**Hand-over after the visit: gantry welding line for T-bars**

The customer fabricates ship sections and heavy steelwork. He welds T-bars one at a time and can't keep up. He wants a gantry that runs on rails over the work and welds six tacked T-bars in one pass, on both sides of each web at once, with its track and clamping beds. We expect to build about ten a year, to order.

**The work**
- Flanges 90 to 360 mm wide, webs 200 to 600 mm high, both 8 to 25 mm thick. Lengths are 6 to 18 m, mostly about 12 m.
- Bars wander up to 20 mm sideways or in height. The weld must stay in the corner with nobody steering.
- The crane often lays bars on their side; they must be righted without it.
- The next lot is loaded while one is welded.

**Duty**
- Up to 350 A on every arc at once.
- Welding at 0.4 to 1.3 m/min, running back at 9 m/min or more.
- Wire for at least a full shift.
- Fume is drawn off at each arc.

**The hall**
- Indoors, with grinding dust and spatter.
- A bay 50 m long and 13.5 m wide, for everything including floor units. Nothing may stand above 6.5 m, where the crane passes.
- Flat slab, no pit.
- 400 V three-phase, fused at 355 A; compressed air at 6 bar.
- Walkways to EN ISO 14122: 2 kN/m², guard rails at 1,100 mm.

**Price and making**
This is a middle-priced machine. He will compare offers, but a stopped line costs him more than a small saving. We are steel fabricators with a machine shop. At ten a year, no casting pattern or press tool pays, and our tumbler takes only small pieces.

## Design

**1. Two lots in a bay 13.5 m wide**
Loading during welding needs two beds. Side by side, two tables 7.15 m wide take 14.3 m before any rail is laid, so they don't fit. I put them in line on one track 42.8 m long, with three plain tables between. Each bed has five clamp beams, 3 m apart. The gantry travels 37.6 m, and its torches pass the end of a 12.4 m bar on the far bed by 218 mm. An 18 m bar lies across the middle tables, so only one such lot fits.

**2. Moving the gantry**
The track is a welded I-section with crane rail clipped on, anchored to the slab. Four 400 mm wheels of 42CrMo4 carry about 22 t (estimate), or 54 kN each on average. With bearings 252 mm apart, the 95 mm wheel seat sees 54 kN × 252 / 4 = 3.4 kN m, or 40 MPa before the keyway is counted. A wheel with twice the average load would see 80 MPa. The keyway about doubles that, and the axle turns under it, so its fatigue strength must be worked out before release.

Two 1.5 kW servos drive the front wheels through 300:1: 2 × 4.8 N m × 300 / 0.2 m = 14.4 kN, about 12 kN after losses. Rolling at 1.5% needs about 3.2 kN. Top speed is 167 mm/s, or 10 m/min.

**3. A beam that keeps twelve torches level**
The box beam is 250 × 660 × 10 mm and spans 7.86 m. Six stations of about 2.9 t together (estimate) bend it by 0.9 mm; a beam half as high would sag about 5 mm. It is welded from four folded angles. The size 35 rails lie on its top and underside, on seats ground after welding, because welding heat pulls the box.

**4. Six stations, twelve lifts**
Each station carries two heads 440 mm apart and moves ±250 mm about its bar.
- *Station drive:* 1.27 N m × 50 / 0.03 m = 2.1 kN, about 1.9 kN after losses.
- *Lift:* a 25 × 10 ball screw gives 1.27 × 5 × 2π / 0.01 = 4.0 kN, about 3.4 kN after losses, for a slide and head of 45 kg (0.44 kN). The motor's brake holds it.
- *Stroke:* 810 mm. Raised, the heads stand 1,155 mm above the floor. A 600 web on a 25 flange reaches 1,025, so 130 mm is left.

**5. Finding the corner through spatter**
Twelve seam cameras would need clean windows beside twelve arcs. I use a ball-shaped wheel in the joint instead, on two sprung stages with 80 mm of stroke each. Load cells behind the springs tell the servos to follow. The side spring (0.74 N/mm, squeezed 40 to 120 mm) presses with 30 to 89 N. An air cylinder (236 mm² × 0.6 MPa = 141 N) opens the head against it.

The wheel leads the arc by 70 mm. Before it runs off the bar's end, the lift rises until the height stage hangs on its stop, and a rod lock holds the side stage. The last 150 mm are therefore welded without tracking.

**6. Gripping six flanges with two cylinders**
A cylinder for each jaw would mean 120 of them. I pull each row of six jaws with one 80/40 cylinder: 3,770 mm² × 16 MPa = 60 kN. That makes 20. The left row is the locked datum. Each right jaw presses through a polyurethane pad of 2.2 kN/mm, squeezed 3 mm. Flanges 1 mm over or under size still get about 9 or 4.5 kN, and six oversize ones need 54 kN. That holds for cold, new pads; what the weld's heat and long squeezing leave of it is to be tested. The price is that all bars of a lot share one nominal width.

**7. Righting bars**
Two frames in each bed rise 240 mm between the clamp beams. The heaviest lot is 6 × 18 m × 188 kg/m = 20 t, or 100 kN a frame if it lies centred over two frames. Four 50 mm cylinders give 125 kN.

**8. Bringing 4,200 A back**
Through the energy chain, 12 × 350 A would need about 14 cores of 150 mm². Instead, the current leaves by the datum jaws' bare noses to a conductor rail beside the track, then by two collectors to a copper bar. Each brush carries 2,100 A on 128 cm². Phenolic parts insulate the heads, so no welding current returns through the gantry's guides or bearings.

**9. Wire, fume and supply overhead**
At about 5 kg/h (estimate), a 15 kg reel lasts three hours and a 250 kg drum fifty. Twelve drums stand on the upper deck, and each bought feeder also has its own reel; sources, cabinet and purifier stand on the lower one. Fume needs 12 × 200 = 2,400 m³/h, and the purifier draws 2,500. The energy chain is fixed at mid-travel, so it spans only half the travel each way. Trunk cables, hoses and wire conduits hang in bows for the station and lift strokes.

**Making, at ten a year**
- Plates: laser-cut; thick jaws and clamp legs flame-cut. Large plates get a 0.5 mm chamfer where hands meet their edges, because they can't be tumbled.
- Tubes and channels: sawn, with holes drilled in jigs.
- Beam, saddles, guide bodies: folded and welded, then ground at the guide seats.
- Carriages: S355 plate, with the seats of the bearing cartridges bored in line after welding.
- Axles, cartridges: turned. Pinions: turned and hobbed. Float stages: milled 6061.
- Bought: rails, guides, screws, bearings, gearmotors, cylinders, welding sets, purifier, switchgear.

**Assembly**
1. Weld and anchor the track; clip on the rails.
2. Set floor units, clamp beams, tip-up frames and tables.
3. Set the carriages on the rails, then columns, beam, lower deck and side platform.
4. Load sources, cabinet and purifier; add the upper deck and drums.
5. Hang the stations from the middle outward, with lifts built on the bench.
6. Hang the ducts, run the cables, prove the stop circuit, weld samples.

For service, a length of the platform's strut unbolts so that the right gearmotor can be drawn. Bearing cartridges have jacking threads.

**Check against the brief**

| Target | Verdict |
|---|---|
| Six bars, both sides | Met |
| Flanges 90 to 360, 8 to 25 thick | Missed at one corner: the jaw nose is 11 mm high and rises behind its tip, so on flanges under about 105 mm wide and 13 mm thick the tracking wheel touches it when the web is thick (over 10 mm on a 90 × 8 flange). The nose must stay 7 mm high until past the wheel; its strength has to be checked |
| Webs to 600 | Met, 130 mm clear |
| 6 to 18 m | Reach met; an 18 m bar has a 7 m gap between clamps, to be tested |
| 20 mm wander | Met along the bar: at least 24 mm sideways, 40 mm in height. Missed over the last 150 mm, where the torch only keeps its line. Each bar must get a tacked-on 100 mm run-off piece of its section for the wheel |
| Righting bars | Force met if the heaviest 18 m lot lies centred over two frames; off centre, one frame can be overloaded. Such lots must be laid within 200 mm of centre, to marks on the tables (at most 106 kN a frame, 111 with its own weight), with a pressure switch to stop an overloaded frame. 6 m bars need marks too: centred between two frames, they reach only 0.5 m onto each. Turning a 600 web with 240 mm of lift to be tested |
| Loading while welding | Met for bars up to 12 m, by about 0.2 m; missed for longer ones, since the decks then reach over the far lot as a near pass ends. Scanners must stop the gantry short of loaders and hanging bars. Question to the buyer: may longer lots be loaded with it parked? |
| 350 A on every arc | Ratings met; the 4,200 A return bar has no reserve. With 6 m bars only two clamp beams may carry the current, 2,100 A each, to be tested |
| 0.4 to 1.3 m/min; return 9 | Return met at 10; smooth slow running to be tested |
| A shift's wire | Met, by estimate |
| Fume | Flow met; capture to be tested. Duct air at 5.5 m/s will drop dust, so ducts need cleaning |
| Bay 50 × 13.5 m, height 6.5 m | Met: about 45.1 m swept, 12.0 m, 5.72 m |
| No pit | Met |
| 355 A supply | Met: 12 × 20 + 22 = 262 A, about 290 A with drives, and 302 A with the hydraulic unit |
| Air at 6 bar | Met: the openers are sized for it |
| Guard rails 1,100 | Height met on the platform's rails (1,121). Missed on the lower deck (1,022), the upper deck (962) and its front hoops (659); these must grow before delivery. The lower deck's front edge has only the beam, 436 mm above the floor, and needs a rail too, carried round to the side rails, which start 395 mm (left) and 605 mm (right) behind it. The 200 mm gap between its rear rails must close to 120, and so must the 278 mm one between the upper deck's hoops. The platform's inner rail starts 1,040 mm behind the platform's front edge, which leaves a 195 mm slot open beside the column; it must start at that edge. The ladder gates are too low as well, at 964 mm above the platform and lower deck and 924 above the upper deck; they must reach 1,100, with a middle bar. Toe boards are missing, and the knee rails leave gaps of over 600 mm where the standard allows 500. Every rail needs a 100 mm toe board and a knee rail midway, leaving under 480 mm |
| Walkways 2 kN/m² | To be tested, but the sum fails: the platform's 4 mm floor spans 1,080 mm and sags 6.3 mm even if clamped, where 1/200 allows 5.4. Each of its five bays needs another joist; the widest is then 510 mm and sags 1.6 mm even if hinged, where 2.5 is allowed. The standard's 1.5 kN on 200 × 200 mm is still to be tested. The decks' joists span 7,940 mm, and the upper ones also bear 3.1 t of drums and the ducts: their sag and stress must be worked out |
| Price | Not costed |

The lift screws are uncovered and will need wiping; each needs bellows against dust and spatter. The float stages' rods lie open near the arcs, so each stage needs a cover. Strength rests on hand sums until a load test.

**Guard rails too low, gantry blind to loaders**
None of these changes is in the model that follows. Rails, gates, joists, axle sums, jaw noses, bellows, stage covers, scanners and pressure switches hold up its release.

design.py (build123d, millimetres) builds the pieces and their assembly, and ends with product, the parts list, where each made piece names the folder of its shop programs. Part 1 of 6:

FILE: design.py
"""Rail gantry with six twin-torch fillet welding stations, on its track and clamping beds.

x runs across the track, y along it (the way of welding), z up from the floor.
"""

import math
from contextlib import contextmanager

from build123d import *


X, Y, Z = Vector(1, 0, 0), Vector(0, 1, 0), Vector(0, 0, 1)
SIDES = (-1, 1)
COARSE = {4: 0.7, 5: 0.8, 6: 1, 8: 1.25, 10: 1.5, 12: 1.75, 16: 2, 20: 2.5, 24: 3}  # ISO 261 pitches
CLEAR = {4: 4.5, 5: 5.5, 6: 6.6, 8: 9, 10: 11, 12: 13.5, 16: 17.5, 20: 22}  # ISO 273 clearance holes
SINK, CLINCH = (22.4, 6.2), 6.4  # head of ISO 10642 M10 and its depth; hole for an M5 self-clinching nut
TIGHT, SNUG, SLIP = 0.04, 0.01, 0.02  # interference of pins and turning roller rings; of other bearing rings; play of a slip fit
SEAT_CUT = 0.5  # depth of the guides' seats, which are ground after welding
EDGE_BREAK = 0.5  # chamfer on the cut edges that hands meet, on plates too large to tumble
GROMMETS, LEAD_GROMMET = (25, 44, 70), 54  # the holes that they line; the torch lead's pass its plug

# ---- Track
RAIL_X = 3930
LINE_Y = 3250  # middle of the track and of the two beds
TRACK_LEN, TRACK_COUNT = 10700, 4
TRACK_HALF = TRACK_LEN * TRACK_COUNT / 2
TRACK_W, TRACK_H, TRACK_FLANGE, TRACK_WEB = 250, 240, 16, 10
WEB_H = TRACK_H - 2 * TRACK_FLANGE
RIB_YS = [500 * k for k in range(-10, 11)]
WEB_HOLE_Y, WEB_HOLE_Z = 100 - TRACK_LEN / 2, 45
CLIP_YS = [1050 * (k + 0.5) for k in range(-5, 5)]
ANCHOR_YS = [1500 * k + 250 for k in range(-3, 4)]
RAIL_H, RAIL_HEAD, RAIL_FOOT, RAIL_TOE = 140, 70, 114, 11  # 43 kg/m rail
RAIL_TOP = TRACK_H + RAIL_H
STOP_TUBE, STOP_H, STOP_PAD = 100, 630, 20
RAIL_LEN = TRACK_LEN - 2 * STOP_TUBE / TRACK_COUNT
CONDUCTOR_X, CONDUCTOR_W, CONDUCTOR_TOP = 3690, 80, 200  # the welding return, inside the right track
TROUGH_X, TROUGH_W, TROUGH_H, TROUGH_T = 4210, 220, 140, 2  # for the energy chain, outside the right track
SLEEPER, SLEEPER_YS = 40, [2100 * k for k in range(-2, 3)]
CHAIN_H, CHAIN_R, CHAIN_Y, TOW_Y, TOW_Z = 64, 250, 4900, 4620, 400  # its fixed end lies at mid-travel
CHAIN_SPARE = 700  # of its lower run at the near end of the travel; at the far end, that run still lies in the trough
FEED_BEND = 300  # of the feeds, from the chain's moving end to the deck
FEED_OPENING, FEED_NOTCH, FEED_TURN = 475, 35, 170  # ahead of the fixed end, the feeds pass under the trough's outer wall and rise through its floor
GLIDE_BAR, GLIDE_LEN, GLIDE_COUNT = 15, 6000, 3  # from the fixed end on, they carry the chain's upper run

# ---- Services on the floor, clear of the side platform's sweep
SERVICE_X, SERVICE_Y = 6800, LINE_Y + 1.5 * TRACK_LEN + WEB_HOLE_Y
POWER_UNIT_Y, FEED_BOX_Y, GAS_VALVE_Y, AIR_VALVE_Y = (SERVICE_Y + y for y in (1000, -700, -1050, -1250))
BED_CABINET, BED_PLATE, BED_CABINET_WAYS = (700, 250, 950), 12, [(-220, 0, 90), (0, 0, 90)]
BED_GEAR = {"Motor breaker": (-220, 720), "Contactor pair": (-220, 420), "Power supply": (0, 720), "Safety relay": (0, 420), "Fuse block": (200, 720), "Controller": (200, 420)}
DISTRIBUTOR = (3350, SERVICE_Y - 300)

# ---- Beds
BED_Z, BED_PITCH, BED_BEAMS = 400, 3000, 5
BED_WAYS = (Y, -Y)  # the far bed is the near one turned round
FIRST_BEAM_Y = -3500  # from the middle of the line
BAR_PITCH = 1070
BAR_XS = [BAR_PITCH * (k - 2.5) for k in range(6)]
BAR_LEN, BAR_FLANGE, BAR_WEB, BAR_T, BAR_Y = 12400, 340, 200, 12, -9530
TABLE_W, TABLE_LEN, MID_TABLE_LEN, TABLE_T, TABLE_TUBE = 7150, 2500, 2160, 5, 60
MID_TABLE_PITCH = 2168
TABLE_FRAME_Z = BED_Z - TABLE_T - TABLE_TUBE
FOOT_T, FOOT_LEN, FOOT_ANCHOR, CLAMP_SOLE_W = 10, 160, 60, 320  # M12 floor anchors, with shims and grout
MID_BEARER_Y = 150
TIP_XS = [x + s * 245 for x in BAR_XS for s in SIDES]
TIP_Y, TIP_LEN, TIP_W, TIP_H, TIP_TOP, TIP_STROKE = -500, 1000, 100, 250, BED_Z - 2, 240
TIP_DRIVEN, TIP_DRIVE_WALL, TIP_RAM_Y, TIP_RAM_HOLE = (2, 9), 10, 220, 68  # the bars that stand on two cylinders each
TIP_TIE_Y, TIP_TIE_LEN, TIP_TIE_H = 380, 6000, 120
TIP_GUIDE, TIP_PLAY = (35, 76, 6), 2  # a channel round each end of each tie
CLAMP_LEN, CLAMP_W, CLAMP_TOP_T, CLAMP_Z, CLAMP_INSIDE, CLAMP_END_T = 6440, 490, 12, 168, 340, 10
CLAMP_UNDER = BED_Z - CLAMP_TOP_T
JAW_ROWS = [115 * (-1) ** k for k in range(6)]
JAW_NOSE, TANG_LEN, TANG_W, TANG_H = 55, 60, 25, 43
HORN_LEN, HORN_H = 25, 19  # the tang's top, which stands in the jaw
HORN_FACE, JAW_BOLT_X, JAW_BOLT_Z = HORN_LEN - TANG_LEN / 2, (HORN_LEN - TANG_LEN) / 2, HORN_H + 10
JAW_PAD, JAW_GIVE, JAW_POCKET_R = (25, 44, 17), 5, 5  # 2.2 kN a mm: at 3 of squeeze, flanges 1 over or under size get 9 or 4.5 kN
JAW_POCKETS = {"Datum": (-TANG_LEN / 2 - 0.3, HORN_FACE, 38), "Sprung": (-TANG_LEN / 2, HORN_FACE + JAW_PAD[0], 54)}  # from, to, width
JAW_SLOTS = ((17, JAW_BOLT_Z - 0.1), (10.4, HORN_H - 0.5))  # width and floor, for the shoulder screw's head and shoulder
JAW_W, JAW_HEAD = 70, [(JAW_NOSE, 11), (5, 36), (-50, 36), (-65, 20)]
JAW_X = BAR_FLANGE / 2 + JAW_NOSE  # from the bar's middle to the tang's
JAW_SHUT, JAW_OPEN = 97, 447
DRAW_T, DRAW_W, DRAW_ENDS, DRAW_PLAY = 12, 320, (-2960, 2520), 1
LUG_W, DRAW_LUG_T, LUG_ZS = 160, 25, (260, CLAMP_UNDER - DRAW_PLAY)
DRAW_RIB_LEN, DRAW_RIB_T, DRAW_RIB_Y, DRAW_NOTCH = 600, 16, 45, (2090, 124)
CLAMP_LEG_X, CLAMP_LEG_T, CLAMP_LEG_H, CLAMP_FOOT_W, CLAMP_RAM_Z = 2150, 40, 358, 120, 300
CLAMP_RAM_HOLE = 65  # for the cylinder's M64 x 2 nose
CLAMP_LEG_XS = (-CLAMP_LEG_X, 0, CLAMP_LEG_X)
CLAMP_CHANNEL_LEN, TABLE_BEARER_LEN = CLAMP_LEN / 2 - CLAMP_END_T, TABLE_W / 2 - TABLE_TUBE  # two lengths are butt-welded at the middle leg

# ---- End carriages
CAR_W, CAR_Y, CAR_BOX, CAR_LEN = 310, 800, 3870, 4620
CAR_Z, CAR_TOP, CAR_TOP_T, CAR_T = 345, 870, 20, 16
CAR_H = CAR_TOP - CAR_TOP_T - CAR_Z
CAR_INSIDE = CAR_W - 2 * CAR_T
TAIL_ZS = (295, 415)  # underside of the tail, at its root and at its end
CAR_DIAPHRAGM_YS = (1620, 2700, 3800)
WHEEL_D, WHEEL_W, WHEEL_SEAT = 400, 90, 95
WHEEL_HOLE, WHEEL_HOLE_PCD = 8.5, 250  # to hold it on the mill
WHEEL_YS = (1280, 4180)
AXLE_Z = RAIL_TOP + WHEEL_D / 2
AXLE_BEARING = (90, 160, 48)  # BS2-2218-2RS, seats n6 and K7
AXLE_HALF, AXLE_COLLAR, DRIVE_D, DRIVE_END, CENTRE_HOLE = 150, 108, 60, 470, 7
RETAINER_T, RETAINER_THREAD = 10, 24
WHEEL_KEY, DRIVE_KEY, DRIVE_KEY_X = (25, 14, 80), (18, 11, 140), 380  # DIN 6885 A
CARTRIDGE_D, CARTRIDGE_FLANGE, CARTRIDGE_PCD = 190, 250, 220
GEARBOX_PCD, GEARBOX_FLANGE_T = 340, 19
GEARBOX_GAP, TORQUE_BUSH = 2, 30  # the gearmotor rides on its axle, and four rubber bushes take only its torque
TORQUE_BUSH_LEN = GEARBOX_FLANGE_T + 2 * GEARBOX_GAP
COLLECTOR_YS, COLLECTOR_Z, COLLECTOR_BOLT = (2400, 3200), 450, 75
BRACKET_BOLTS = [(s * 95, z) for s in SIDES for z in (90, 220)]  # heights from the rail top
BRACKET_T, ROLLER_D, ROLLER_Y, ROLLER_PLATE_Z = 16, 62, -90, (5, 30)
ROLLER_X, ROLLER_COLLAR = (RAIL_HEAD + ROLLER_D) / 2 + 0.3, 28  # the play is set by the collars, which are 1 off centre
SCRAPER_BOLTS = [(s * 25, -128) for s in SIDES]
BUFFER_D, BUFFER_Z, BUFFER_STAND, TAIL_BUFFER_Z = 100, 190, 140, 805
SENSOR_Z = 700
TRAVEL = (LINE_Y - TRACK_HALF + STOP_TUBE - (CAR_Y - BUFFER_STAND - BUFFER_D),
          LINE_Y + TRACK_HALF - STOP_TUBE - STOP_PAD - (CAR_Y + CAR_LEN + BUFFER_D))

# ---- Columns, beam and decks
LOWER_Z, UPPER_Z, FRAME_H, FLOOR_T = 2220, 3610, 220, 4  # undersides of the deck frames
LOWER_FLOOR, UPPER_FLOOR = LOWER_Z + FRAME_H + FLOOR_T, UPPER_Z + FRAME_H + FLOOR_T
COLUMN_YS, COLUMN_TUBE, COLUMN_CORE = (1320, 4330), (250, 300), (150, 120)
COLUMN_HALF = COLUMN_CORE[1] / 2 + COLUMN_TUBE[1]
FLANGE_T, FLANGE_LEN, PAD_SPLIT = 25, 940, 60
COLUMN_H = LOWER_Z - CAR_TOP - 3 * FLANGE_T
COLUMN_BOLTS = [(s * x, e * 415) for s in SIDES for e in SIDES for x in (43, 125)] + [(s * 115, 0) for s in SIDES]
GUSSET_X, GUSSET_T = 84, 10
BUTTON_Z, BUTTON_BOLT, PANEL_Z, PANEL_BOLT, PANEL_LEAD = 600, 48, 530, 150, 80
POST_Y, POST_TUBE, POST_PLATE = 5290, 200, 260
POST_BOLTS = [(s * 128, e * 80) for s in SIDES for e in SIDES]
BEAM_LEN, BEAM_Y, BEAM_W, BEAM_H, BEAM_T, BEAM_R = 8100, 1000, 250, 660, 10, 15
BEAM_TOP = LOWER_Z + BEAM_H
DIAPHRAGM_XS = [1100 * (k - 3.5) for k in range(8)]
SEAT_LEN, SEAT_PLATE, SEAT_Y = 7200, 16, BEAM_Y + BEAM_T + BEAM_R
SEAT_T = SEAT_PLATE - SEAT_CUT
DECK_W, DECK_SIDE, DECK_CAP, JOIST_W = 8180, 120, 5, 80
LOWER_YS, UPPER_YS = (1260, 6980), (1410, 4490)
# A joist lies under each seam of the floor plates and under each bearer of the purifier
LOWER_JOISTS, UPPER_JOISTS = (1720, 2300, 3130, 3620, 4120, 4580, 5035, 5330, 5840, 6345), (1720, 1900, 2100, 2910, 3520, 4120)
DECK_HOLE, RETURN_HOLES = (3880, 2150), [(3700, 2180), (3700, 2850)]
DECK_WAYS = [(s * DECK_HOLE[0], DECK_HOLE[1]) for s in SIDES] + RETURN_HOLES
PILLAR_X, PILLAR_YS, PILLAR_TUBE, PILLAR_FLANGE = 3830, (1720, 4120), (240, 400), (460, 600, 20)
PILLAR_H = UPPER_Z - LOWER_FLOOR - 2 * (PILLAR_FLANGE[2] + FLANGE_T)
PILLAR_FOOT = LOWER_FLOOR + FLANGE_T + PILLAR_FLANGE[2]
PILLAR_BOLTS = [(s * 190, e * 260) for s in SIDES for e in SIDES]

# ---- Handrails, ladders and side platform
PIPE_D, PIPE_WALL, KNEE_D, KNEE_WALL = 42, 2.5, 27, 2
POST_LEN, KNEE_DROP, PLATFORM_POST_LEN, PLATFORM_KNEE_DROP = 1150, 640, 1160, 690
LOWER_RAIL_Z, UPPER_RAIL_Z, PLATFORM_RAIL_H = 3445, 4775, 1100
REAR_POSTS = (130, 1400, 2670, 3930)
RAIL_OFF = PIPE_D / 2  # the posts are welded to the outside of the frames
HOOP_XS, HOOP_Y, HOOP_H, HOOP_R, HOOP_POSTS, HOOP_FOOT_T = (160, 3960), 1460, 630, 130, (1450, 2650), 8
LADDER_H, LADDER_W, STILE_T, RUNG_ZS = 2490, 490, 10, [270 * k for k in range(1, 6)]  # the stiles stand 1100 over the landing
STILE_FOOT = RUNG_ZS[0] - 30  # the ladders hang, and the platform's travels over the floor's cables
LADDER_HALF, GATE_Z, GATE_BOLT = (LADDER_W + STILE_T) / 2, 2100, 255
PLATFORM_LADDER_X, UPPER_LADDER_X, DECK_RAIL_END = 4625, 150, 7005
DECK_LADDER_Y = COLUMN_YS[1] + COLUMN_HALF + LADDER_HALF  # between the rear column and the post; it lands behind the upper deck
PLATFORM_XS, PLATFORM_YS, PLATFORM_Z, PLATFORM_TUBE = (4250, 6100), (720, 5500), 1400, 60
PLATFORM_NOSE, PLATFORM_WALL = 3760, 5
CORNER_X = PLATFORM_XS[1] + RAIL_OFF  # the platform's front and gate rails are notched onto its long rails here
RAIL_STARTS = {"gate": PLATFORM_LADDER_X + LADDER_HALF, "front": PLATFORM_NOSE - 10}
RAIL_LENGTHS = {"inner": 2825, "short": 2150, "side": 3140, "upper": 3660, "rear": 3960, "long": 4880, "landing": DECK_RAIL_END - DECK_LADDER_Y - LADDER_HALF,
                **{kind: CORNER_X - x for kind, x in RAIL_STARTS.items()}}
BRACE_X, BRACE_Z, BRACE_TIP, BRACE_TUBE = 4570, 715, 5950, 40
BRACE_YS, BRACE_TIE_YS = (750, 1530, 2300, 3400, 4540, 5380), (850, 2300, 3400, 4540)
PLATFORM_TIE_YS, TAIL_TIE_Z = (1110, 1530, 4120, 4540), 800
LINK_YS, LINK_TAB, LINK_BOLTS = (930, 2220), (120, 6), (15, 45)  # this length of the strut comes off, so that the gearmotor can be drawn

# ---- Services on the decks
DUCT_D, DUCT_WALL, SIDE_DUCT_WALL, DUCT_Z = 400, 3, 1.5, 5520
DUCT_XS, DUCT_YS, DOWN_X = (-3600, 3250), (300, 5600), -800
DROP_D, DROP_FOOT, SPIGOT_D, SPIGOT_X, SPIGOT_LEN, SPIGOT_TILT = 130, 4480, 50, 31, 90, 25
DUCT_FLANGE, DUCT_PCD, DUCT_FLANGE_T = 520, 465, 12
JIB_XS, JIB_TUBE, JIB_TIP, CRADLE_T = (-2060, 535, 2905), (60, 140), DUCT_D / 2 + 30, 6  # three jibs behind the drums carry the manifold
JIB_Y, JIB_TOP = 2550, DUCT_Z + JIB_TUBE[1] / 2 + 10  # a drum passes between a jib's post and the next drum
PURIFIER_XS, PURIFIER_YS, PURIFIER_TOP, BEARER_T = (-3800, -500), (5110, 6350), 4610, 20
PURIFIER_BOLTS, PURIFIER_BOLT_Y = (-1500, 1500), 655
DRUM_D, DRUM_H, DRUM_CONE, DRUM_Y = 570, 900, 240, 1790
DRUM_XS = [585 * (k - 5.5) for k in range(12)]
SOURCE, SOURCE_Y = (350, 700, 900), 1700
SOURCE_XS = [570 * (k - 5.5) for k in range(12)]
BUSBAR_Y, RETURN_Y, GAS_Y, AIR_Y, MAIN_BOLT = 2640, 2515, 2440, 1385, 3340
MAINS = {"Busbar": (BUSBAR_Y, 130, 90), "Return bar": (RETURN_Y, 90, 44), "Gas manifold": (GAS_Y, 30, 30), "Air manifold": (AIR_Y, 30, 30)}  # place, width, height
MAIN_BOLTS = [(s * MAIN_BOLT, y) for y, _, _ in MAINS.values() for s in SIDES]
CABINET, CABINET_Y, CABINET_T = (1900, 400, 880), 3300, 3
DOOR_XS, DOOR_H, DOOR_BOLTS = (4, 920), 840, [(14, z) for z in (-330, 0, 330)]
DOORWAY_XS, DOORWAY_H, GASKET_W, GASKET_T, DOOR_GAP = (45, 890), 780, 15, 6, 4
VENT, VENT_X, VENT_ZS, VENT_BOLT, HANDLE_BOLT = 224, 330, (-230, 230), 125, 42
STATION_DRIVE_XS = [180 * (k - 2.5) for k in range(6)]
GEAR = {"Station drive": ((130, 220, 260), [(x, 330) for x in STATION_DRIVE_XS]),  # size, places on the back wall
        "Travel drive": ((100, 220, 260), [(-680, 330), (680, 330)]),
        "Controller": ((220, 100, 130), [(650, 690)]),
        "Safety relay": ((50, 115, 130), [(480, 690)]),
        "Fuse block": ((70, 115, 130), [(390, 690)]),
        "Power supply": ((100, 125, 130), [(270, 690)]),
        "Drive breakers": ((440, 90, 130), [(-40, 690)]),
        "Motor breaker": ((55, 100, 130), []),
        "Contactor pair": ((190, 140, 130), [(-400, 690)]),
        "Main breaker": ((190, 180, 130), [(-650, 690)])}
GEAR_TAB, GLAND_Z = 12, 90
FEED_Z, FEED_YS, EARTH_Y = GEAR["Main breaker"][1][0][1], (55, 140), 260  # in the side wall: the ways out and in, and the earth stud

# ---- Stations
STATION_SHIFTS = (-210, 0, 0, 0, 0, 0)
STATIONS = (2, 3, 1, 4, 0, 5)  # from the middle outward, as their blocks go onto the rails
STATION_STROKE, HEAD_X = 250, 220
WAY_Y = 1060  # the two size 35 rails
WAY35 = (34, 29, 70, 112, 55, 9.5, 50)  # rail width, rail height, block width, length, height, lift, hole pitch
WAY25 = (23, 22, 48, 84, 40, 5.5, 35)
WAY35_SEAT, WAY25_SEAT, BLOCK_THREAD = 17, 13, {8: 12, 6: 8}  # HGR35 and HGR25: height of the screw heads' seats; HGH35CA and HGH25CA: depth of the threads
WAY35_XS = [160 * k for k in range(-22, 23)]  # every second hole of the 80 pitch
SEAT_SHOULDER = WAY_Y - WAY35[0] / 2 - SEAT_Y
MODULE, PINION_TEETH, RACK_TEETH, RACK_H, RACK_W = 2, 30, 170, 29, 24
RACK_LEN = RACK_TEETH * MODULE * math.pi
PINION_Y, PINION_R, PINION_BORE = 1165, MODULE * PINION_TEETH / 2, 22
RACK_BOLT_XS, RACK_BOLT_Y = (-450, 0, 450), 13
SADDLE_T, SADDLE_R, SADDLE_W = 12, 20, 600
SADDLE_Z, SADDLE_FOOT_Z = BEAM_TOP + SEAT_T + WAY35[4] - SEAT_CUT, LOWER_Z - SEAT_T - WAY35[4] + SEAT_CUT
TAB_W, TAB_H, FOOT_TAB_H, TAB_BOLT_X, TAB_BOLT_Z, FOOT_BOLT_Z = 160, 200, 120, 22, 3090, 2070
TAB_BOLT_XS = [x + s * TAB_BOLT_X for x in (-HEAD_X, HEAD_X) for s in SIDES]
STOP_PIN_Y, STOP_PIN_D = 1114, 20
STOP_BLOCK, STOP_BLOCK_H, STOP_BUMPER_DROP = 30, 46, 33  # a bumper on each side meets the pin, and its switch stops the drive
BUMPER_X, BUMPER_Y, BUMPER_LEN, BUMPER_BAR = 409, 940, 24, (140, 30)  # the bumpers are the widest part of a station
STATION_PILOT, STATION_PCD = 80, 100  # 90 mm planetary gearhead
JUNCTION_X, JUNCTION_Y, JUNCTION_BOLT = 130, 1165, 112

# ---- Lifts
GUIDE_W, GUIDE_D, GUIDE_T, GUIDE_R, GUIDE_Y, GUIDE_ZS = 180, 160, 10, 12, 780, (1960, 3560)
GUIDE_WALL = GUIDE_Y - GUIDE_T + SEAT_CUT
LIFT = (-200, 610)
WAY25_X, LIFT_BLOCK_ZS = 50, (2405, 2520)
WAY25_ZS = (LIFT_BLOCK_ZS[0] - WAY25[3] / 2 + LIFT[0], LIFT_BLOCK_ZS[1] + WAY25[3] / 2 + LIFT[1])
WAY25_BOLTS = [25 + 120 * k for k in range(9)]  # every second hole of the 60 pitch
SHOULDERS = {"Beam": (SEAT_LEN / 2, 12, 5), "Lift": (WAY25_ZS[1] - WAY25_ZS[0], 6, 4)}  # flat bars that the rails lie against
LIFT_STOP_X, LIFT_STOP_ZS = 32, (WAY25_ZS[0] - 8, WAY25_ZS[1] + 8)  # two screw heads
SLIDE_PLATE_ZS = (LIFT_BLOCK_ZS[0] - 40, LIFT_BLOCK_ZS[1] + 40)
SWITCH_ZS = (SLIDE_PLATE_ZS[0] + LIFT[0] + 12, SLIDE_PLATE_ZS[1] + LIFT[1] - 12)  # they see the slide plate 12 before each stop
SWITCH_GAP = 2  # to the slide plate's edge
SWITCH_REACH = (GUIDE_W - WAY25[2]) / 2 - WAY25_X - SWITCH_GAP
SCREW_Y, SCREW_D, SCREW_LEAD, NUT_D, NUT_PCD = 686, 25, 10, 40, 51  # DIN 69051 nut
THRUST_Z, THRUST_H, THRUST_BEARING = 3392, 38, (20, 47, 28)
STEADY_Z, STEADY_H, STEADY_BEARING = 1975, 20, (20, 42, 12)
BLOCK_W, BLOCK_BOLT_X, COVER_BOLT_X, COVER_T = 84, 25, 32, 6
CROWN_T, CROWN_Y, LIFT_PILOT, LIFT_BOLT = 16, 900, 50, 34
CROWN_Z = GUIDE_ZS[1] + CROWN_T
COUPLING_Z = 3500
SLIDE_Y, SLIDE_TUBE, SLIDE_ZS, NUT_PLATE_T, SLIDE_PLATE_T = 350, 100, (1190, 2450), 25, 18
SLIDE_FACE = GUIDE_WALL - WAY25[4]
SLIDE_FLANGE_T, FLOAT_POST_Z, FLOAT_POST_T = 10, 835, 6

# ---- Pendants and feeders
MAST_Y, MAST_TUBE, MAST_FOOT_T = 830, 100, 10
MAST_BOLTS = [(s * 72, e * 40) for s in SIDES for e in SIDES]
ARM_W, ARM_H, ARM_Z, ARM_YS, CAP_T = 120, 220, 3700, (-46, 886), 4
ARM_TOP = ARM_Z + ARM_H
HAND_HOLE, HAND_HOLE_YS = 110, (230, 760)  # in the arm's right side, at the torch lead's turn and the motor's plug
PENDANT_TUBE, PENDANT_Y = 80, -90
BOX, BOX_Y, BOX_TOP, BOX_T, KNOB_DROP = (346, 146, 426), -30, 1918, 2, 300
MODULE_BOLT_X, BOX_OUTLET_Z, BOX_STOP = 75, -150, (BOX[0] / 2, -60, 120)
RING_D, RING_H, RING_ZS = 76, 45, (3715, 3785, 3855)
RING_X = -(ARM_W + RING_D) / 2
STAND_Y, STAND_TUBE, SHELF_Z, SHELF_T = 800, 60, 4400, 8
SHELF_W, SHELF_YS = 360, (720, 1090)
WEDGE_W, WEDGE_Y, WEDGE_LEN, WEDGE_RISE, WEDGE_TILT, WEDGE_T, WEDGE_TOP_T = 280, 740, 390, 122, 30, 3, 6
FEEDER_BOLTS, FEEDER_OUTLET = [(s * 85, 220) for s in SIDES], 70
PAD_W, PAD_T, WASHER_T, PAD_BOLTS = 270, 12, 1.6, [(s * 122, 220) for s in SIDES]
REEL_AT, REEL_D, REEL_PIN = (340, 230), 300, 44.5  # EN ISO 544 spool S300, with its driving hole
HOOD_X, HOOD_Y, HOOD_H = 292, 280, 400  # beside the right head; set clear of the drop pipe

# ---- Welding heads (u is the distance from the web's middle)
CORNER_Z, TORCH_ANGLE, TORCH_TILT = 545, 45, (-5, 10)  # the torch stands square to the seam, with no setting for lead
FLOAT_STROKE = 80
STAGE_LEN, STAGE_W, STAGE_H, STAGE_BASE, STAGE_LUG, STAGE_BOLT = 190, 80, 42, 9, 20, 50
ROD_D, ROD_Y, ROD_Z, BUSHING = 12, 26, 25, (12, 21, 57)  # LM12LUU
SLIDER_LEN, SLIDER_ZS, SLIDER_BOLT, SPRING_POCKET = 70, (10, 54), 24, 60
# Off the work, the height slider lies on its lower stop, and the side slider is held by its air cylinder's rod lock.
SLIDER_XS = {"Height": -FLOAT_STROKE / 2, "Side": -20}
SIDE_OPEN = FLOAT_STROKE / 2 - SLIDER_XS["Side"]
SPRING_D, SPRING_WIRE, SPRING_COILS = 20, {"Height": 1.6, "Side": 1.8}, {"Height": 28, "Side": 24}  # shot-peened
SPRING_FREE = {"Height": 154, "Side": 182}  # the height spring is light, since the head's weight presses the wheel down
CELL_X = STAGE_LEN / 2 - STAGE_LUG + 2
SPRING_FITTED = {kind: CELL_X - (x + SLIDER_LEN / 2 - SPRING_POCKET) for kind, x in SLIDER_XS.items()}
HEAD_PLATE_T, INSULATOR_T, INSULATOR_BUSH = 10, 4, (8, 13, 2)
HEIGHT_STAGE_Y, HEIGHT_STAGE_Z, SIDE_STAGE_Z = SLIDE_Y + SLIDE_TUBE / 2 - FLOAT_POST_T, 945, 700
SIDE_STAGE_Y = HEIGHT_STAGE_Y - SLIDER_ZS[1] - HEAD_PLATE_T
HEIGHT_SLIDER_Z = HEIGHT_STAGE_Z + SLIDER_XS["Height"]
CARRIER_U, CARRIER_FACE = 177, SIDE_STAGE_Y - SLIDER_ZS[1] - INSULATOR_T - HEAD_PLATE_T
SIDE_STAGE_U = CARRIER_U - SLIDER_XS["Side"]
OPENER, OPENER_LEN, OPENER_U, OPENER_Z, OPENER_BOLTS = 36, 165, 212, 630, (20, 100)  # ISO 21287, bore 20
OPENER_Y, OPENER_LINK_T, OPENER_LINK_BOLT, OPENER_LINK_Z = SIDE_STAGE_Y - OPENER / 2, 4, 12, 45
OPENER_OUT = OPENER_U - (CARRIER_U - SLIDER_LEN / 2 + OPENER_LINK_T)
TRACKER_R, TRACKER_Y, TRACKER_ARM_T, TRACKER_ARM_END, TRACKER_GAP = 30, CARRIER_FACE - 4, 8, 186, 1
TRACKER_A, TRACKER_BEARING = TRACKER_R * math.sqrt(2), (8, 22, 7)  # 608
TRACKER_PIN_HOLE = TRACKER_BEARING[0] - 0.03
TRIM_Z, TRIM_STROKE, TRIM_BOLT, TRIM_H, TRIM_TABLE_BOLT = 795, 45, 49, 40, 14
TRIM_SHIFT = 8  # the slide sits inward of its table, so that the steepest torch can be brought back to the joint
SWIVEL_T, SWIVEL_R = 8, 50
CLAMP_A, CLAMP_BOLT, CLAMP_BOLT_A, CLAMP_BASE_H, CLAMP_CAP_H, CLAMP_GAP = 190, 30, 10, 26, 36, 1
CLAMP_SIZE, LUG_BOLT, LUG_T = (40, 80), 12, 6
TORCH_D, SLEEVE_D, TORCH_END = 32, 40, 290
TORCH_Y = CARRIER_FACE - TRIM_H - SWIVEL_T - CLAMP_BASE_H
NOZZLE_D, NOZZLE_Z, NOZZLE_LEGS, NOZZLE_R, NOZZLE_TURN = 50, 810, (40, 70), 150, 55  # it clears the jaws of a 90 flange
NOZZLE_Y = TORCH_Y - CLAMP_CAP_H - LUG_T - NOZZLE_D / 2
HOSE_D, LEAD_Y, SIGNAL_Y = 62, 200, 255
CONDUIT_BOW = 280  # gives the wire conduit its slack for the station's stroke
FLANGE_WAYS = [(GROMMETS[0], SIGNAL_Y), (LEAD_GROMMET, LEAD_Y), (GROMMETS[2], NOZZLE_Y)]


# ======================================================================== Features
# These work on the part that is being built, or give a sketch for it.

def block(x, y, z, mode=Mode.ADD):
    """A box over three spans; a single number is a span about zero."""
    spans = [s if isinstance(s, tuple) else (-s / 2, s / 2) for s in (x, y, z)]
    with Locations(tuple((a + b) / 2 for a, b in spans)):
        Box(*(abs(b - a) for a, b in spans), mode=mode)


def pocket(x, y, z):
    block(x, y, z, Mode.SUBTRACT)


def stock_channel(length, h, w, t):
    """A channel along y, h high, its back on x = 0 and its flanges w long."""
    block((0, w), length, h)
    pocket((t, w), length, h - 2 * t)


def rounds(d, starts, along, length, mode=Mode.ADD):
    with Locations(*[Plane(tuple(p), z_dir=along) for p in starts]):
        Cylinder(d / 2, length, align=(Align.CENTER, Align.CENTER, Align.MIN), mode=mode)


def holes(d, starts, along, depth):
    rounds(d, starts, along, depth, Mode.SUBTRACT)


def blind_threads(d, starts, along, depth):
    """Tapped to depth, drilled three pitches further."""
    holes(d, starts, along, depth)
    holes(d - COARSE[d], starts, along, depth + 3 * COARSE[d])


def break_edges(part, through=Axis.Z):
    """Chamfers a plate's outline and slots on both faces; through is the way of its thickness."""
    faces = part.faces().filter_by(through)
    rims = [face.outer_wire() for face in faces] + [wire for face in faces for wire in face.inner_wires() if len(wire.edges()) > 1]
    chamfer([edge for rim in rims for edge in rim.edges()], EDGE_BREAK)


def grid(xs, ys, zs):
    xs, ys, zs = (v if isinstance(v, (list, tuple)) else [v] for v in (xs, ys, zs))
    return [(x, y, z) for x in xs for y in ys for z in zs]


def pair(v):
    return (-v, v)


def polar(r, angle):
    return r * math.cos(math.radians(angle)), r * math.sin(math.radians(angle))


def bolt_circle(d, count=4):
    return [polar(d / 2, 360 * (k + 0.5) / count) for k in range(count)]


def outline(plane, corners):
    """A polygon; a corner with a third number is rounded to that radius."""
    turn = sum(a[0] * b[1] - a[1] * b[0] for a, b in zip(corners, corners[1:] + corners[:1]))
    with BuildSketch(plane) as sketch:
        Polygon(*[c[:2] for c in corners[::1 if turn > 0 else -1]], align=None)
        for u, v, radius in (c for c in corners if len(c) == 3):
            fillet(sketch.vertices().sort_by_distance((u, v, 0))[0], radius)
    return sketch.sketch


def folded(plane, spine, t, r):
    """The section of a sheet t thick along a square-cornered middle line, bent with the inside radius r."""
    ways = [(Vector(b) - Vector(a)).normalized() for a, b in zip(spine, spine[1:])]
    faces = []
    for side in SIDES:
        faces.append([])
        for point, before, after in zip(spine, [None] + ways, ways + [None]):
            p = Vector(point) + sum((Z.cross(w) for w in (before, after) if w is not None), Vector()) * (side * t / 2)
            radius = () if before is None or after is None else (r if before.cross(after).Z * side > 0 else r + t,)
            faces[-1].append((p.X, p.Y, *radius))
    return outline(plane, faces[0] + faces[1][::-1])


def channel(plane, h, w, t, r):
    """A folded channel h high, its back on the plane's second axis and its flanges w long."""
    return folded(plane, [(w, t / 2), (t / 2, t / 2), (t / 2, h - t / 2), (w, h - t / 2)], t, r)


def hollow(plane, w, h, wall):
    """A rectangular hollow section to EN 10219."""
    with BuildSketch(plane) as sketch:
        RectangleRounded(w, h, 2 * wall)
        RectangleRounded(w - 2 * wall, h - 2 * wall, wall, mode=Mode.SUBTRACT)
    return sketch.sketch


def ring(plane, d, wall):
    with BuildSketch(plane) as sketch:
        Circle(d / 2)
        Circle(d / 2 - wall, mode=Mode.SUBTRACT)
    return sketch.sketch


def rounded(plane, w, h, r):
    with BuildSketch(plane) as sketch:
        RectangleRounded(w, h, r)
    return sketch.sketch


def slot(plane, length, width):
    with BuildSketch(plane) as sketch:
        SlotOverall(length, width)
    return sketch.sketch


def hexagon(plane, across):
    with BuildSketch(plane) as sketch:
        RegularPolygon(across / 2, 6, major_radius=False)
    return sketch.sketch


def gusset(foot, height, t=GUSSET_T, heel=12):
    """A triangular stiffener in the y-z plane, its heel cut away for the seam."""
    corners = [(heel, 0), (foot, 0), (foot, 12), (12, height), (0, height), (0, heel)]
    extrude(outline(Plane.YZ, corners), amount=t / 2, both=True)


def tray(w, depth, h, t):
    """A sheet w x h on y = 0 with four walls folded toward -y."""
    gap = 2.5 * t  # the corners are relieved
    extrude(folded(Plane.XY, [(t / 2 - w / 2, -depth), (t / 2 - w / 2, -t / 2), (w / 2 - t / 2, -t / 2), (w / 2 - t / 2, -depth)], t, t), amount=h / 2 - gap, both=True)
    extrude(folded(Plane.YZ, [(-depth, t / 2 - h / 2), (-t / 2, t / 2 - h / 2), (-t / 2, h / 2 - t / 2), (-depth, h / 2 - t / 2)], t, t), amount=w / 2 - gap, both=True)


# ======================================================================== Track

def make_track_sole():
    with BuildPart() as part:
        block(TRACK_W, TRACK_LEN, (0, TRACK_FLANGE))
        holes(22, grid(pair(85), ANCHOR_YS, 0), Z, TRACK_FLANGE)  # for M20 floor anchors
        break_edges(part)
    return part.part


def make_track_web():
    with BuildPart() as part:
        block(TRACK_WEB, TRACK_LEN, (0, WEB_H))
        with Locations(*grid(0, RIB_YS, WEB_H * 3 / 4)):  # the ribs are halved in
            Box(TRACK_WEB, TRACK_WEB + 0.6, WEB_H / 2, mode=Mode.SUBTRACT)
        holes(60, [(-TRACK_WEB / 2, WEB_HOLE_Y, WEB_HOLE_Z)], X, TRACK_WEB)  # cable way
    return part.part


def make_track_rib():
    with BuildPart() as part:
        block(TRACK_W - 20, TRACK_WEB, (0, WEB_H))
        pocket(TRACK_WEB + 0.6, TRACK_WEB, (0, WEB_H / 2 + 1))
    return part.part


def make_track_cap():
    with BuildPart() as part:
        block(TRACK_W, TRACK_LEN, (0, TRACK_FLANGE))
        break_edges(part)
    return part.part


def make_stop_post():
    with BuildPart() as part:
        extrude(hollow(Plane.XY, STOP_TUBE, STOP_TUBE, 8), amount=STOP_H)
    return part.part


def make_stop_pad():
    with BuildPart() as part:
        extrude(rounded(Plane.XZ, 150, 130, 10), amount=STOP_PAD)
    return part.part


def make_trough_sleeper():
    with BuildPart() as part:
        extrude(hollow(Plane.YZ, SLEEPER, SLEEPER, 3), amount=TROUGH_W + 60)
        holes(14, [(TROUGH_W + 30, 0, SLEEPER / 2)], -Z, SLEEPER)
    return part.part


# ======================================================================== Tables and tip-up frames

def make_table_top():
    with BuildPart() as part:
        block(TABLE_W, TABLE_LEN, (0, TABLE_T))
        break_edges(part)
    return part.part


def make_slotted_top():
    with BuildPart() as part:
        block(TABLE_W, TABLE_LEN, (0, TABLE_T))
        with Locations(*grid(TIP_XS, TIP_Y, TABLE_T / 2)):
            Box(TIP_W + 20, TIP_LEN + 20, TABLE_T, mode=Mode.SUBTRACT)
        break_edges(part)
    return part.part


def make_middle_top():
    with BuildPart() as part:
        block(TABLE_W, MID_TABLE_LEN, (0, TABLE_T))
        break_edges(part)
    return part.part


def make_table_side():
    with BuildPart() as part:
        extrude(hollow(Plane.XZ, TABLE_TUBE, TABLE_TUBE, 3), amount=TABLE_LEN / 2, both=True)
    return part.part


def make_middle_side():
    with BuildPart() as part:
        extrude(hollow(Plane.XZ, TABLE_TUBE, TABLE_TUBE, 3), amount=MID_TABLE_LEN / 2, both=True)
    return part.part


def make_table_bearer():
    with BuildPart() as part:
        stock_channel(TABLE_BEARER_LEN, TABLE_TUBE, 40, 4)
    return part.part


def make_table_leg():
    with BuildPart() as part:
        extrude(hollow(Plane.XY, TABLE_TUBE, TABLE_TUBE, 3), amount=TABLE_FRAME_Z - FOOT_T)
    return part.part


def make_leg_foot():
    with BuildPart() as part:
        extrude(rounded(Plane.XY, FOOT_LEN, TABLE_TUBE + 6, 8), amount=FOOT_T)
        holes(14, grid(pair(FOOT_ANCHOR), 0, 0), Z, FOOT_T)
    return part.part


def make_tip_bar():
    with BuildPart() as part:
        extrude(hollow(Plane.XZ, TIP_W, TIP_H, 5), amount=TIP_LEN / 2, both=True)
    return part.part


def make_tip_drive_bar():
    with BuildPart() as part:
        extrude(hollow(Plane.XZ, TIP_W, TIP_H, TIP_DRIVE_WALL), amount=TIP_LEN / 2, both=True)
        holes(TIP_RAM_HOLE, grid(0, pair(TIP_RAM_Y), -TIP_H / 2), Z, 2 * TIP_DRIVE_WALL)  # the cylinders stand inside the bar
        with Locations(*grid(0, pair(TIP_RAM_Y), TIP_H / 2)):
            CounterSinkHole(CLEAR[10] / 2, SINK[0] / 2, TIP_DRIVE_WALL, 90)
    return part.part


def make_tip_tie():
    with BuildPart() as part:
        extrude(hollow(Plane.YZ, TABLE_TUBE, TIP_TIE_H, 5), amount=TIP_TIE_LEN / 2, both=True)
    return part.part


def make_tip_guide():
    depth, w, wall = TIP_GUIDE
    with BuildPart() as part:
        block(w, (0, depth), (0, TIP_TOP - 2 * FOOT_T))
        pocket(w - 2 * wall, (wall, depth), (0, TIP_TOP))
    return part.part


# ======================================================================== Clamp beams

def make_clamp_strip():
    """Half of a clamp beam's top, with the slots of every second bar."""
    with BuildPart() as part:
        block(CLAMP_LEN, (5, CLAMP_W / 2), (0, CLAMP_TOP_T))
        with Locations(*[(x + s * (JAW_SHUT + JAW_OPEN) / 2, y, CLAMP_TOP_T / 2) for x, y in zip(BAR_XS, JAW_ROWS) if y > 0 for s in SIDES]):
            Box(JAW_OPEN - JAW_SHUT + TANG_LEN, TANG_W + 2, CLAMP_TOP_T, mode=Mode.SUBTRACT)
        break_edges(part)
    return part.part


def make_clamp_channel():
    with BuildPart() as part:
        stock_channel(CLAMP_CHANNEL_LEN, CLAMP_UNDER - CLAMP_Z, 65, 8)
    return part.part


def make_clamp_end():
    with BuildPart() as part:
        block(CLAMP_END_T, CLAMP_W, (0, CLAMP_UNDER - CLAMP_Z))
        holes(5, grid(-CLAMP_END_T / 2, pair(BUTTON_BOLT), CLAMP_RAM_Z - CLAMP_Z), X, CLAMP_END_T)  # for a stop button
        break_edges(part, Axis.X)
    return part.part


def clamp_leg_corners():
    half = [(CLAMP_FOOT_W / 2, FOOT_T), (CLAMP_FOOT_W / 2, 80), (CLAMP_INSIDE / 2, CLAMP_Z), (CLAMP_INSIDE / 2, CLAMP_LEG_H)]
    return half + [(-y, z) for y, z in half[::-1]]


def make_clamp_leg():
    with BuildPart() as part:
        extrude(outline(Plane.YZ, clamp_leg_corners()), amount=CLAMP_LEG_T / 2, both=True)
        holes(CLAMP_RAM_HOLE, [(-CLAMP_LEG_T / 2, 0, CLAMP_RAM_Z)], X, CLAMP_LEG_T)
    return part.part


def make_clamp_sole():
    with BuildPart() as part:
        extrude(rounded(Plane.XY, FOOT_LEN, CLAMP_SOLE_W, 8), amount=FOOT_T)
        holes(14, grid(pair(FOOT_ANCHOR), pair(CLAMP_SOLE_W / 2 - 30), 0), Z, FOOT_T)
    return part.part


def make_draw_plate():
    """Carries all jaws of one side; those of the other side pass through its long slots."""
    near, far = (2 * q - JAW_X for q in (JAW_SHUT, JAW_OPEN))
    with BuildPart() as part:
        block(DRAW_ENDS, DRAW_W, (0, DRAW_T))
        with Locations(*[(x - JAW_X, y, DRAW_T / 2) for x, y in zip(BAR_XS, JAW_ROWS)]):
            Box(TANG_LEN + 0.4, TANG_W + 0.4, DRAW_T, mode=Mode.SUBTRACT)
        with Locations(*[(x + (near + far) / 2, y, DRAW_T / 2) for x, y in zip(BAR_XS[:-1], JAW_ROWS)]):
            Box(far - near + TANG_LEN + 20, TANG_W + 16, DRAW_T, mode=Mode.SUBTRACT)
        with Locations(*grid(DRAW_ENDS[0] + DRAW_RIB_LEN / 2, pair(DRAW_RIB_Y + 0.2), DRAW_T / 2)):
            Box(DRAW_RIB_LEN + 1, DRAW_RIB_T + 0.4, DRAW_T, mode=Mode.SUBTRACT)
        pocket((DRAW_NOTCH[0], DRAW_ENDS[1]), DRAW_NOTCH[1], (0, DRAW_T))  # way for the other plate's ribs
    return part.part


def make_draw_lug():
    with BuildPart() as part:
        block((-DRAW_LUG_T, 0), LUG_W, LUG_ZS)
        holes(24, [(0, 0, CLAMP_RAM_Z)], -X, DRAW_LUG_T)
    return part.part


def make_draw_rib():
    """The cylinder pulls below the plate; two of these take that moment to the first jaw and the beam's top."""
    low, top = LUG_ZS
    with BuildPart() as part:
        extrude(outline(Plane.XZ, [(0, low), (40, low), (DRAW_RIB_LEN, top - 35), (DRAW_RIB_LEN, top), (0, top)]), amount=DRAW_RIB_T / 2, both=True)
    return part.part


def make_jaw_tang():
    """Welded into its draw plate on the bench; it runs in the beam's slot, and the jaw is screwed onto its horn from above."""
    t = TANG_LEN / 2
    with BuildPart() as part:
        extrude(outline(Plane.XZ, [(-t, -TANG_H), (t, -TANG_H), (t, -1), (HORN_FACE, -1), (HORN_FACE, HORN_H), (-t, HORN_H)]), amount=TANG_W / 2, both=True)
        blind_threads(8, [(JAW_BOLT_X, 0, HORN_H)], -Z, 16)
    return part.part


def jaw(kind):
    """The low nose pushes the flange's edge and stays under the torch."""
    x0, x1, w = JAW_POCKETS[kind]
    extrude(outline(Plane.XZ, [(JAW_NOSE, 0), *JAW_HEAD, (JAW_HEAD[-1][0], 0)]), amount=JAW_W / 2, both=True)
    extrude(rounded(Plane(((x0 + x1) / 2, 0, 0)), x1 - x0, w, JAW_POCKET_R), amount=HORN_H, mode=Mode.SUBTRACT)


def make_datum_jaw():
    """Fast on its tang: it places the bar, and takes the welding current by its bare nose and pocket."""
    with BuildPart() as part:
        jaw("Datum")
        holes(CLEAR[8], [(JAW_BOLT_X, 0, HORN_H)], Z, JAW_W)
        holes(15, [(JAW_BOLT_X, 0, JAW_BOLT_Z - 2)], Z, JAW_W)
    return part.part


def make_sprung_jaw():
    """Slides on its tang against a pad in its pocket, so that each bar is gripped whatever the others' width."""
    with BuildPart() as part:
        jaw("Sprung")
        for d, z in JAW_SLOTS:
            extrude(slot(Plane((JAW_BOLT_X + JAW_GIVE / 2, 0, z)), d + JAW_GIVE, d), amount=JAW_W, mode=Mode.SUBTRACT)
    return part.part


# ======================================================================== End carriages
# Their plates have the origin at the carriage's lower front edge.

def carriage_side():
    corners = [(0, 0), (CAR_BOX, 0), (CAR_BOX, TAIL_ZS[0]), (CAR_LEN, TAIL_ZS[1]), (CAR_LEN, CAR_H), (0, CAR_H)]
    extrude(outline(Plane.YZ, corners), amount=CAR_T / 2, both=True)
    for y in WHEEL_YS:
        holes(CARTRIDGE_D, [(-CAR_T / 2, y - CAR_Y, AXLE_Z - CAR_Z)], X, CAR_T)
        holes(12, [(-CAR_T / 2, y - CAR_Y + u, AXLE_Z - CAR_Z + v) for u, v in bolt_circle(CARTRIDGE_PCD)], X, CAR_T)


def make_carriage_inner_side():
    with BuildPart() as part:
        carriage_side()
        holes(12, grid(-CAR_T / 2, [y + v - CAR_Y for y in COLLECTOR_YS for v in pair(COLLECTOR_BOLT)], COLLECTOR_Z - CAR_Z), X, CAR_T)
        break_edges(part, Axis.X)
    return part.part


def make_carriage_outer_side():
    with BuildPart() as part:
        carriage_side()
        holes(16, [(-CAR_T / 2, WHEEL_YS[0] - CAR_Y + u, AXLE_Z - CAR_Z + v) for u, v in bolt_circle(GEARBOX_PCD)], X, CAR_T)
        break_edges(part, Axis.X)
    return part.part


def make_carriage_top():
    with BuildPart() as part:
        block(CAR_W, (0, CAR_LEN), (0, CAR_TOP_T))
        holes(20, [(x, y + v - CAR_Y, 0) for y in COLUMN_YS for x, v in COLUMN_BOLTS] + [(x, POST_Y + v - CAR_Y, 0) for x, v in POST_BOLTS], Z, CAR_TOP_T)
        break_edges(part)
    return part.part


def make_carriage_end():
    with BuildPart() as part:
        block(CAR_INSIDE, (0, CAR_T), (0, CAR_H))
        pocket(RAIL_HEAD + 20, (0, CAR_T), (0, RAIL_TOP - CAR_Z + 10))
        holes(12, [(x, 0, RAIL_TOP - CAR_Z + z) for x, z in BRACKET_BOLTS], Y, CAR_T)
        holes(5, grid(pair(45), 0, SENSOR_Z - CAR_Z), Y, CAR_T)
        break_edges(part, Axis.Y)
    return part.part

def make_carriage_diaphragm():
    with BuildPart() as part:
        block(CAR_INSIDE, 10, (0, CAR_H - 60))
        holes(150, [(0, -5, CAR_H / 2 - 30)], Y, 10)
    return part.part


def make_tail_floor():
    with BuildPart() as part:
        block(CAR_INSIDE, (0, CAR_LEN - CAR_BOX - 30), (0, 8))
    return part.part


def make_tail_end():
    with BuildPart() as part:
        block(CAR_INSIDE, (-CAR_T, 0), (0, CAR_H - TAIL_ZS[1]))
        holes(12, [(0, 0, TAIL_BUFFER_Z - CAR_Z - TAIL_ZS[1])], -Y, CAR_T)
    return part.part


def make_tow_arm():  # draws the energy chain
    with BuildPart() as part:
        extrude(hollow(Plane.YZ, 80, 80, 5), amount=TROUGH_X + TROUGH_W / 2 - RAIL_X - CAR_W / 2)
    return part.part


def make_wheel():
    with BuildPart() as part:
        rounds(WHEEL_D, [(-WHEEL_W / 2, 0, 0)], X, WHEEL_W)
        holes(WHEEL_SEAT, [(-WHEEL_W / 2, 0, 0)], X, WHEEL_W)
        holes(WHEEL_HOLE, [(-WHEEL_W / 2, u, v) for u, v in bolt_circle(WHEEL_HOLE_PCD)], X, WHEEL_W)
        pocket(WHEEL_W, (0, WHEEL_SEAT / 2 + 5.4), WHEEL_KEY[0])
    return part.part


def axle_steps(driven):
    """(x, radius) along an axle: bearing seat, wheel seat, collar, bearing seat, and the gearbox's stub."""
    seat, hub, collar, stub = (AXLE_BEARING[0] + TIGHT) / 2, (WHEEL_SEAT - SLIP) / 2, AXLE_COLLAR / 2, (DRIVE_D - SLIP) / 2
    face = AXLE_HALF - AXLE_BEARING[2]
    steps = [(-AXLE_HALF, seat - 1), (1 - AXLE_HALF, seat), (-WHEEL_W / 2 + 1, seat), (-WHEEL_W / 2 + 1, hub - 1), (-WHEEL_W / 2 + 2, hub), (WHEEL_W / 2, hub),
             (WHEEL_W / 2, collar), (face, collar), (face, seat), (AXLE_HALF - 1, seat), (AXLE_HALF, seat - 1)]
    return steps + [(AXLE_HALF, stub), (DRIVE_END - 1, stub), (DRIVE_END, stub - 1)] * driven


def axle_reliefs(driven):
    """(span, radius) of the grinding relief at each shoulder."""
    steps = axle_steps(driven)
    return [((a[0] - 3, a[0]), a[1] - 0.5) if a[1] < b[1] else ((a[0], a[0] + 3), b[1] - 0.5) for a, b in zip(steps, steps[1:]) if a[0] == b[0]]


def axle(driven):
    steps, mouth = axle_steps(driven), CENTRE_HOLE * math.tan(math.radians(30))
    start, end = steps[0][0], steps[-1][0]
    revolve(outline(Plane.XY, [(start + CENTRE_HOLE, 0), (start, mouth), *steps, (end, mouth), (end - CENTRE_HOLE, 0)]), Axis.X)
    for (x0, x1), r in axle_reliefs(driven):
        extrude(ring(Plane.YZ.offset(x0), 2 * r + 4, 2), amount=x1 - x0, mode=Mode.SUBTRACT)
    extrude(slot(Plane.XZ.offset(9 - WHEEL_SEAT / 2), WHEEL_KEY[2], WHEEL_KEY[0]), amount=-10, mode=Mode.SUBTRACT)


def make_idle_axle():
    with BuildPart() as part:
        axle(False)
    return part.part


def make_drive_axle():
    with BuildPart() as part:
        axle(True)
        extrude(slot(Plane.XZ.offset(7 - DRIVE_D / 2), DRIVE_KEY[2], DRIVE_KEY[0]).moved(Pos(DRIVE_KEY_X, 0, 0)), amount=-10, mode=Mode.SUBTRACT)
        blind_threads(12, [(DRIVE_END, 0, 0)], -X, RETAINER_THREAD)
    return part.part


def make_axle_spacer():
    with BuildPart() as part:
        extrude(ring(Plane.XY, AXLE_COLLAR, (AXLE_COLLAR - AXLE_BEARING[0] - 0.2) / 2), amount=AXLE_HALF - AXLE_BEARING[2] - WHEEL_W / 2)
    return part.part


# (radius, z) of a bearing cartridge; z = 0 lies on the carriage's side
CARTRIDGE_SHOULDER = AXLE_HALF - CAR_W / 2 + 0.5  # end play, for the welded carriage's error of width
CARTRIDGE_MOUTH = CARTRIDGE_SHOULDER - AXLE_BEARING[2] - 3
CARTRIDGE_OUTSIDE = [(CARTRIDGE_D / 2 - 1.03, CARTRIDGE_MOUTH), (CARTRIDGE_D / 2 - 0.03, CARTRIDGE_MOUTH + 1), (CARTRIDGE_D / 2 - 0.03, 0),
                     (CARTRIDGE_FLANGE / 2, 0), (CARTRIDGE_FLANGE / 2, 16), (85, 16), (85, 23), (82, 26)]
CARTRIDGE_SEAT = (AXLE_BEARING[1] - SNUG) / 2
CARTRIDGE_INSIDE = [(CARTRIDGE_SEAT + 1, CARTRIDGE_MOUTH), (CARTRIDGE_SEAT, CARTRIDGE_MOUTH + 1), (CARTRIDGE_SEAT, CARTRIDGE_SHOULDER), (73, CARTRIDGE_SHOULDER), (73, 6)]
CARTRIDGE_WAY = 72


def cartridge():
    revolve(outline(Plane.XZ, [*CARTRIDGE_OUTSIDE, (0, CARTRIDGE_OUTSIDE[-1][1]), (0, CARTRIDGE_INSIDE[-1][1]), *CARTRIDGE_INSIDE[::-1]]), Axis.Z)
    holes(CLEAR[12], [(u, v, 0) for u, v in bolt_circle(CARTRIDGE_PCD)], Z, 16)
    holes(10, grid(pair(CARTRIDGE_PCD / 2), 0, 0), Z, 16)  # jacking threads


def make_bearing_cartridge():
    with BuildPart() as part:
        cartridge()
    return part.part


def make_drive_cartridge():
    with BuildPart() as part:
        cartridge()
        holes(CARTRIDGE_WAY, [(0, 0, 0)], Z, 30)
    return part.part


def make_bracket_back():
    with BuildPart() as part:
        block(250, (-BRACKET_T, 0), (ROLLER_PLATE_Z[0], 255))
        holes(CLEAR[12], [(x, 0, z) for x, z in BRACKET_BOLTS], -Y, BRACKET_T)
    return part.part


def make_roller_plate():
    t = ROLLER_PLATE_Z[1] - ROLLER_PLATE_Z[0]
    with BuildPart() as part:
        extrude(outline(Plane.XY, [(-115, -BRACKET_T), (115, -BRACKET_T), (115, -150, 30), (-115, -150, 30)]), amount=t)
        holes(ROLLER_COLLAR, grid(pair(ROLLER_X), ROLLER_Y, 0), Z, t)
        holes(8, [(x, y, 0) for x, y in SCRAPER_BOLTS], Z, t)
    return part.part


def make_buffer_stand():
    with BuildPart() as part:
        extrude(hollow(Plane.XZ, 90, 90, 6), amount=BUFFER_STAND - BRACKET_T - 12)
    return part.part


def make_buffer_plate():
    with BuildPart() as part:
        extrude(rounded(Plane.XZ, 110, 110, 10), amount=12)
        holes(12, [(0, 0, 0)], -Y, 12)
    return part.part


# ======================================================================== Columns

def make_column_tube():
    with BuildPart() as part:
        extrude(hollow(Plane.XY, *COLUMN_TUBE, 8), amount=COLUMN_H)
        holes(5, grid(pair(BUTTON_BOLT), COLUMN_TUBE[1] / 2, BUTTON_Z), -Y, 8)  # for a stop button
    return part.part


def make_column_core():
    with BuildPart() as part:
        extrude(hollow(Plane.XY, *COLUMN_CORE, 6), amount=COLUMN_H)
    return part.part


def make_column_flange():
    with BuildPart() as part:
        block(CAR_W, FLANGE_LEN, (0, FLANGE_T))
        holes(CLEAR[20], [(x, y, 0) for x, y in COLUMN_BOLTS], Z, FLANGE_T)
        break_edges(part)
    return part.part


def make_column_gusset():
    with BuildPart() as part:
        gusset(95, 150)
    return part.part


def column_pad(y0, y1):
    block(CAR_W, (y0, y1), (0, FLANGE_T))
    holes(20, [(x, y, 0) for x, y in COLUMN_BOLTS if y0 < y < y1], Z, FLANGE_T)


def make_beam_foot():
    with BuildPart() as part:
        column_pad(-FLANGE_LEN / 2, PAD_SPLIT)
        break_edges(part)
    return part.part


def make_front_deck_pad():
    with BuildPart() as part:
        column_pad(PAD_SPLIT + 10, FLANGE_LEN / 2)
        break_edges(part)
    return part.part


def make_rear_deck_pad():
    with BuildPart() as part:
        column_pad(-FLANGE_LEN / 2, FLANGE_LEN / 2)
        break_edges(part)
    return part.part


def make_post_tube():
    with BuildPart() as part:
        extrude(hollow(Plane.XY, POST_TUBE, POST_TUBE, 6), amount=COLUMN_H)
    return part.part


def make_post_flange():
    with BuildPart() as part:
        block(CAR_W, POST_PLATE, (0, FLANGE_T))
        holes(CLEAR[20], [(x, y, 0) for x, y in POST_BOLTS], Z, FLANGE_T)
        break_edges(part)
    return part.part


def make_post_pad():
    with BuildPart() as part:
        block(CAR_W, POST_PLATE, (0, FLANGE_T))
        holes(20, [(x, y, 0) for x, y in POST_BOLTS], Z, FLANGE_T)
        break_edges(part)
    return part.part


def make_pillar_tube():
    with BuildPart() as part:
        extrude(hollow(Plane.XY, *PILLAR_TUBE, 8), amount=PILLAR_H)
        holes(5, grid(pair(BUTTON_BOLT), PILLAR_TUBE[1] / 2, BUTTON_Z), -Y, 8)  # for a stop button
        holes(5, grid(PILLAR_TUBE[0] / 2, pair(PANEL_BOLT), PANEL_Z), -X, 8)  # for the operator's panel
    return part.part


def make_pillar_flange():
    with BuildPart() as part:
        block(*PILLAR_FLANGE[:2], (0, PILLAR_FLANGE[2]))
        holes(CLEAR[16], [(x, y, 0) for x, y in PILLAR_BOLTS], Z, PILLAR_FLANGE[2])
        break_edges(part)
    return part.part


def make_pillar_pad():
    with BuildPart() as part:
        block(*PILLAR_FLANGE[:2], (0, FLANGE_T))
        holes(16, [(x, y, 0) for x, y in PILLAR_BOLTS], Z, FLANGE_T)
        break_edges(part)
    return part.part


def make_pillar_gusset():
    with BuildPart() as part:
        gusset(90, 230)
    return part.part


# ======================================================================== Front beam

def make_beam_angle():
    """Four of these make the box; two seams run along its faces, one lies under the top rail seat, and one behind the bottom seat."""
    y, z = (BEAM_T - BEAM_W) / 2, (BEAM_T - BEAM_H) / 2
    with BuildPart() as part:
        extrude(folded(Plane.YZ, [(y, 0), (y, z), (0, z)], BEAM_T, BEAM_R), amount=BEAM_LEN / 2, both=True)
    return part.part


def make_beam_diaphragm():
    w, h = BEAM_W / 2 - BEAM_T, BEAM_H / 2 - BEAM_T
    with BuildPart() as part:
        extrude(outline(Plane.YZ, [(w - 25, -h), (w, 25 - h), (w, h - 25), (w - 25, h), (25 - w, h), (-w, h - 25), (-w, 25 - h), (25 - w, -h)]), amount=BEAM_T / 2, both=True)
        holes(120, grid(-BEAM_T / 2, 0, pair(140)), X, BEAM_T)
    return part.part


def make_beam_end():
    with BuildPart() as part:
        extrude(rounded(Plane.YZ, BEAM_W, BEAM_H, BEAM_R + BEAM_T), amount=BEAM_T / 2, both=True)
        break_edges(part, Axis.X)
    return part.part


def make_beam_gusset():
    with BuildPart() as part:
        gusset(110, 200, heel=20)
    return part.part


def rack_x(k):
    return (k - 2.5) * RACK_LEN - HEAD_X
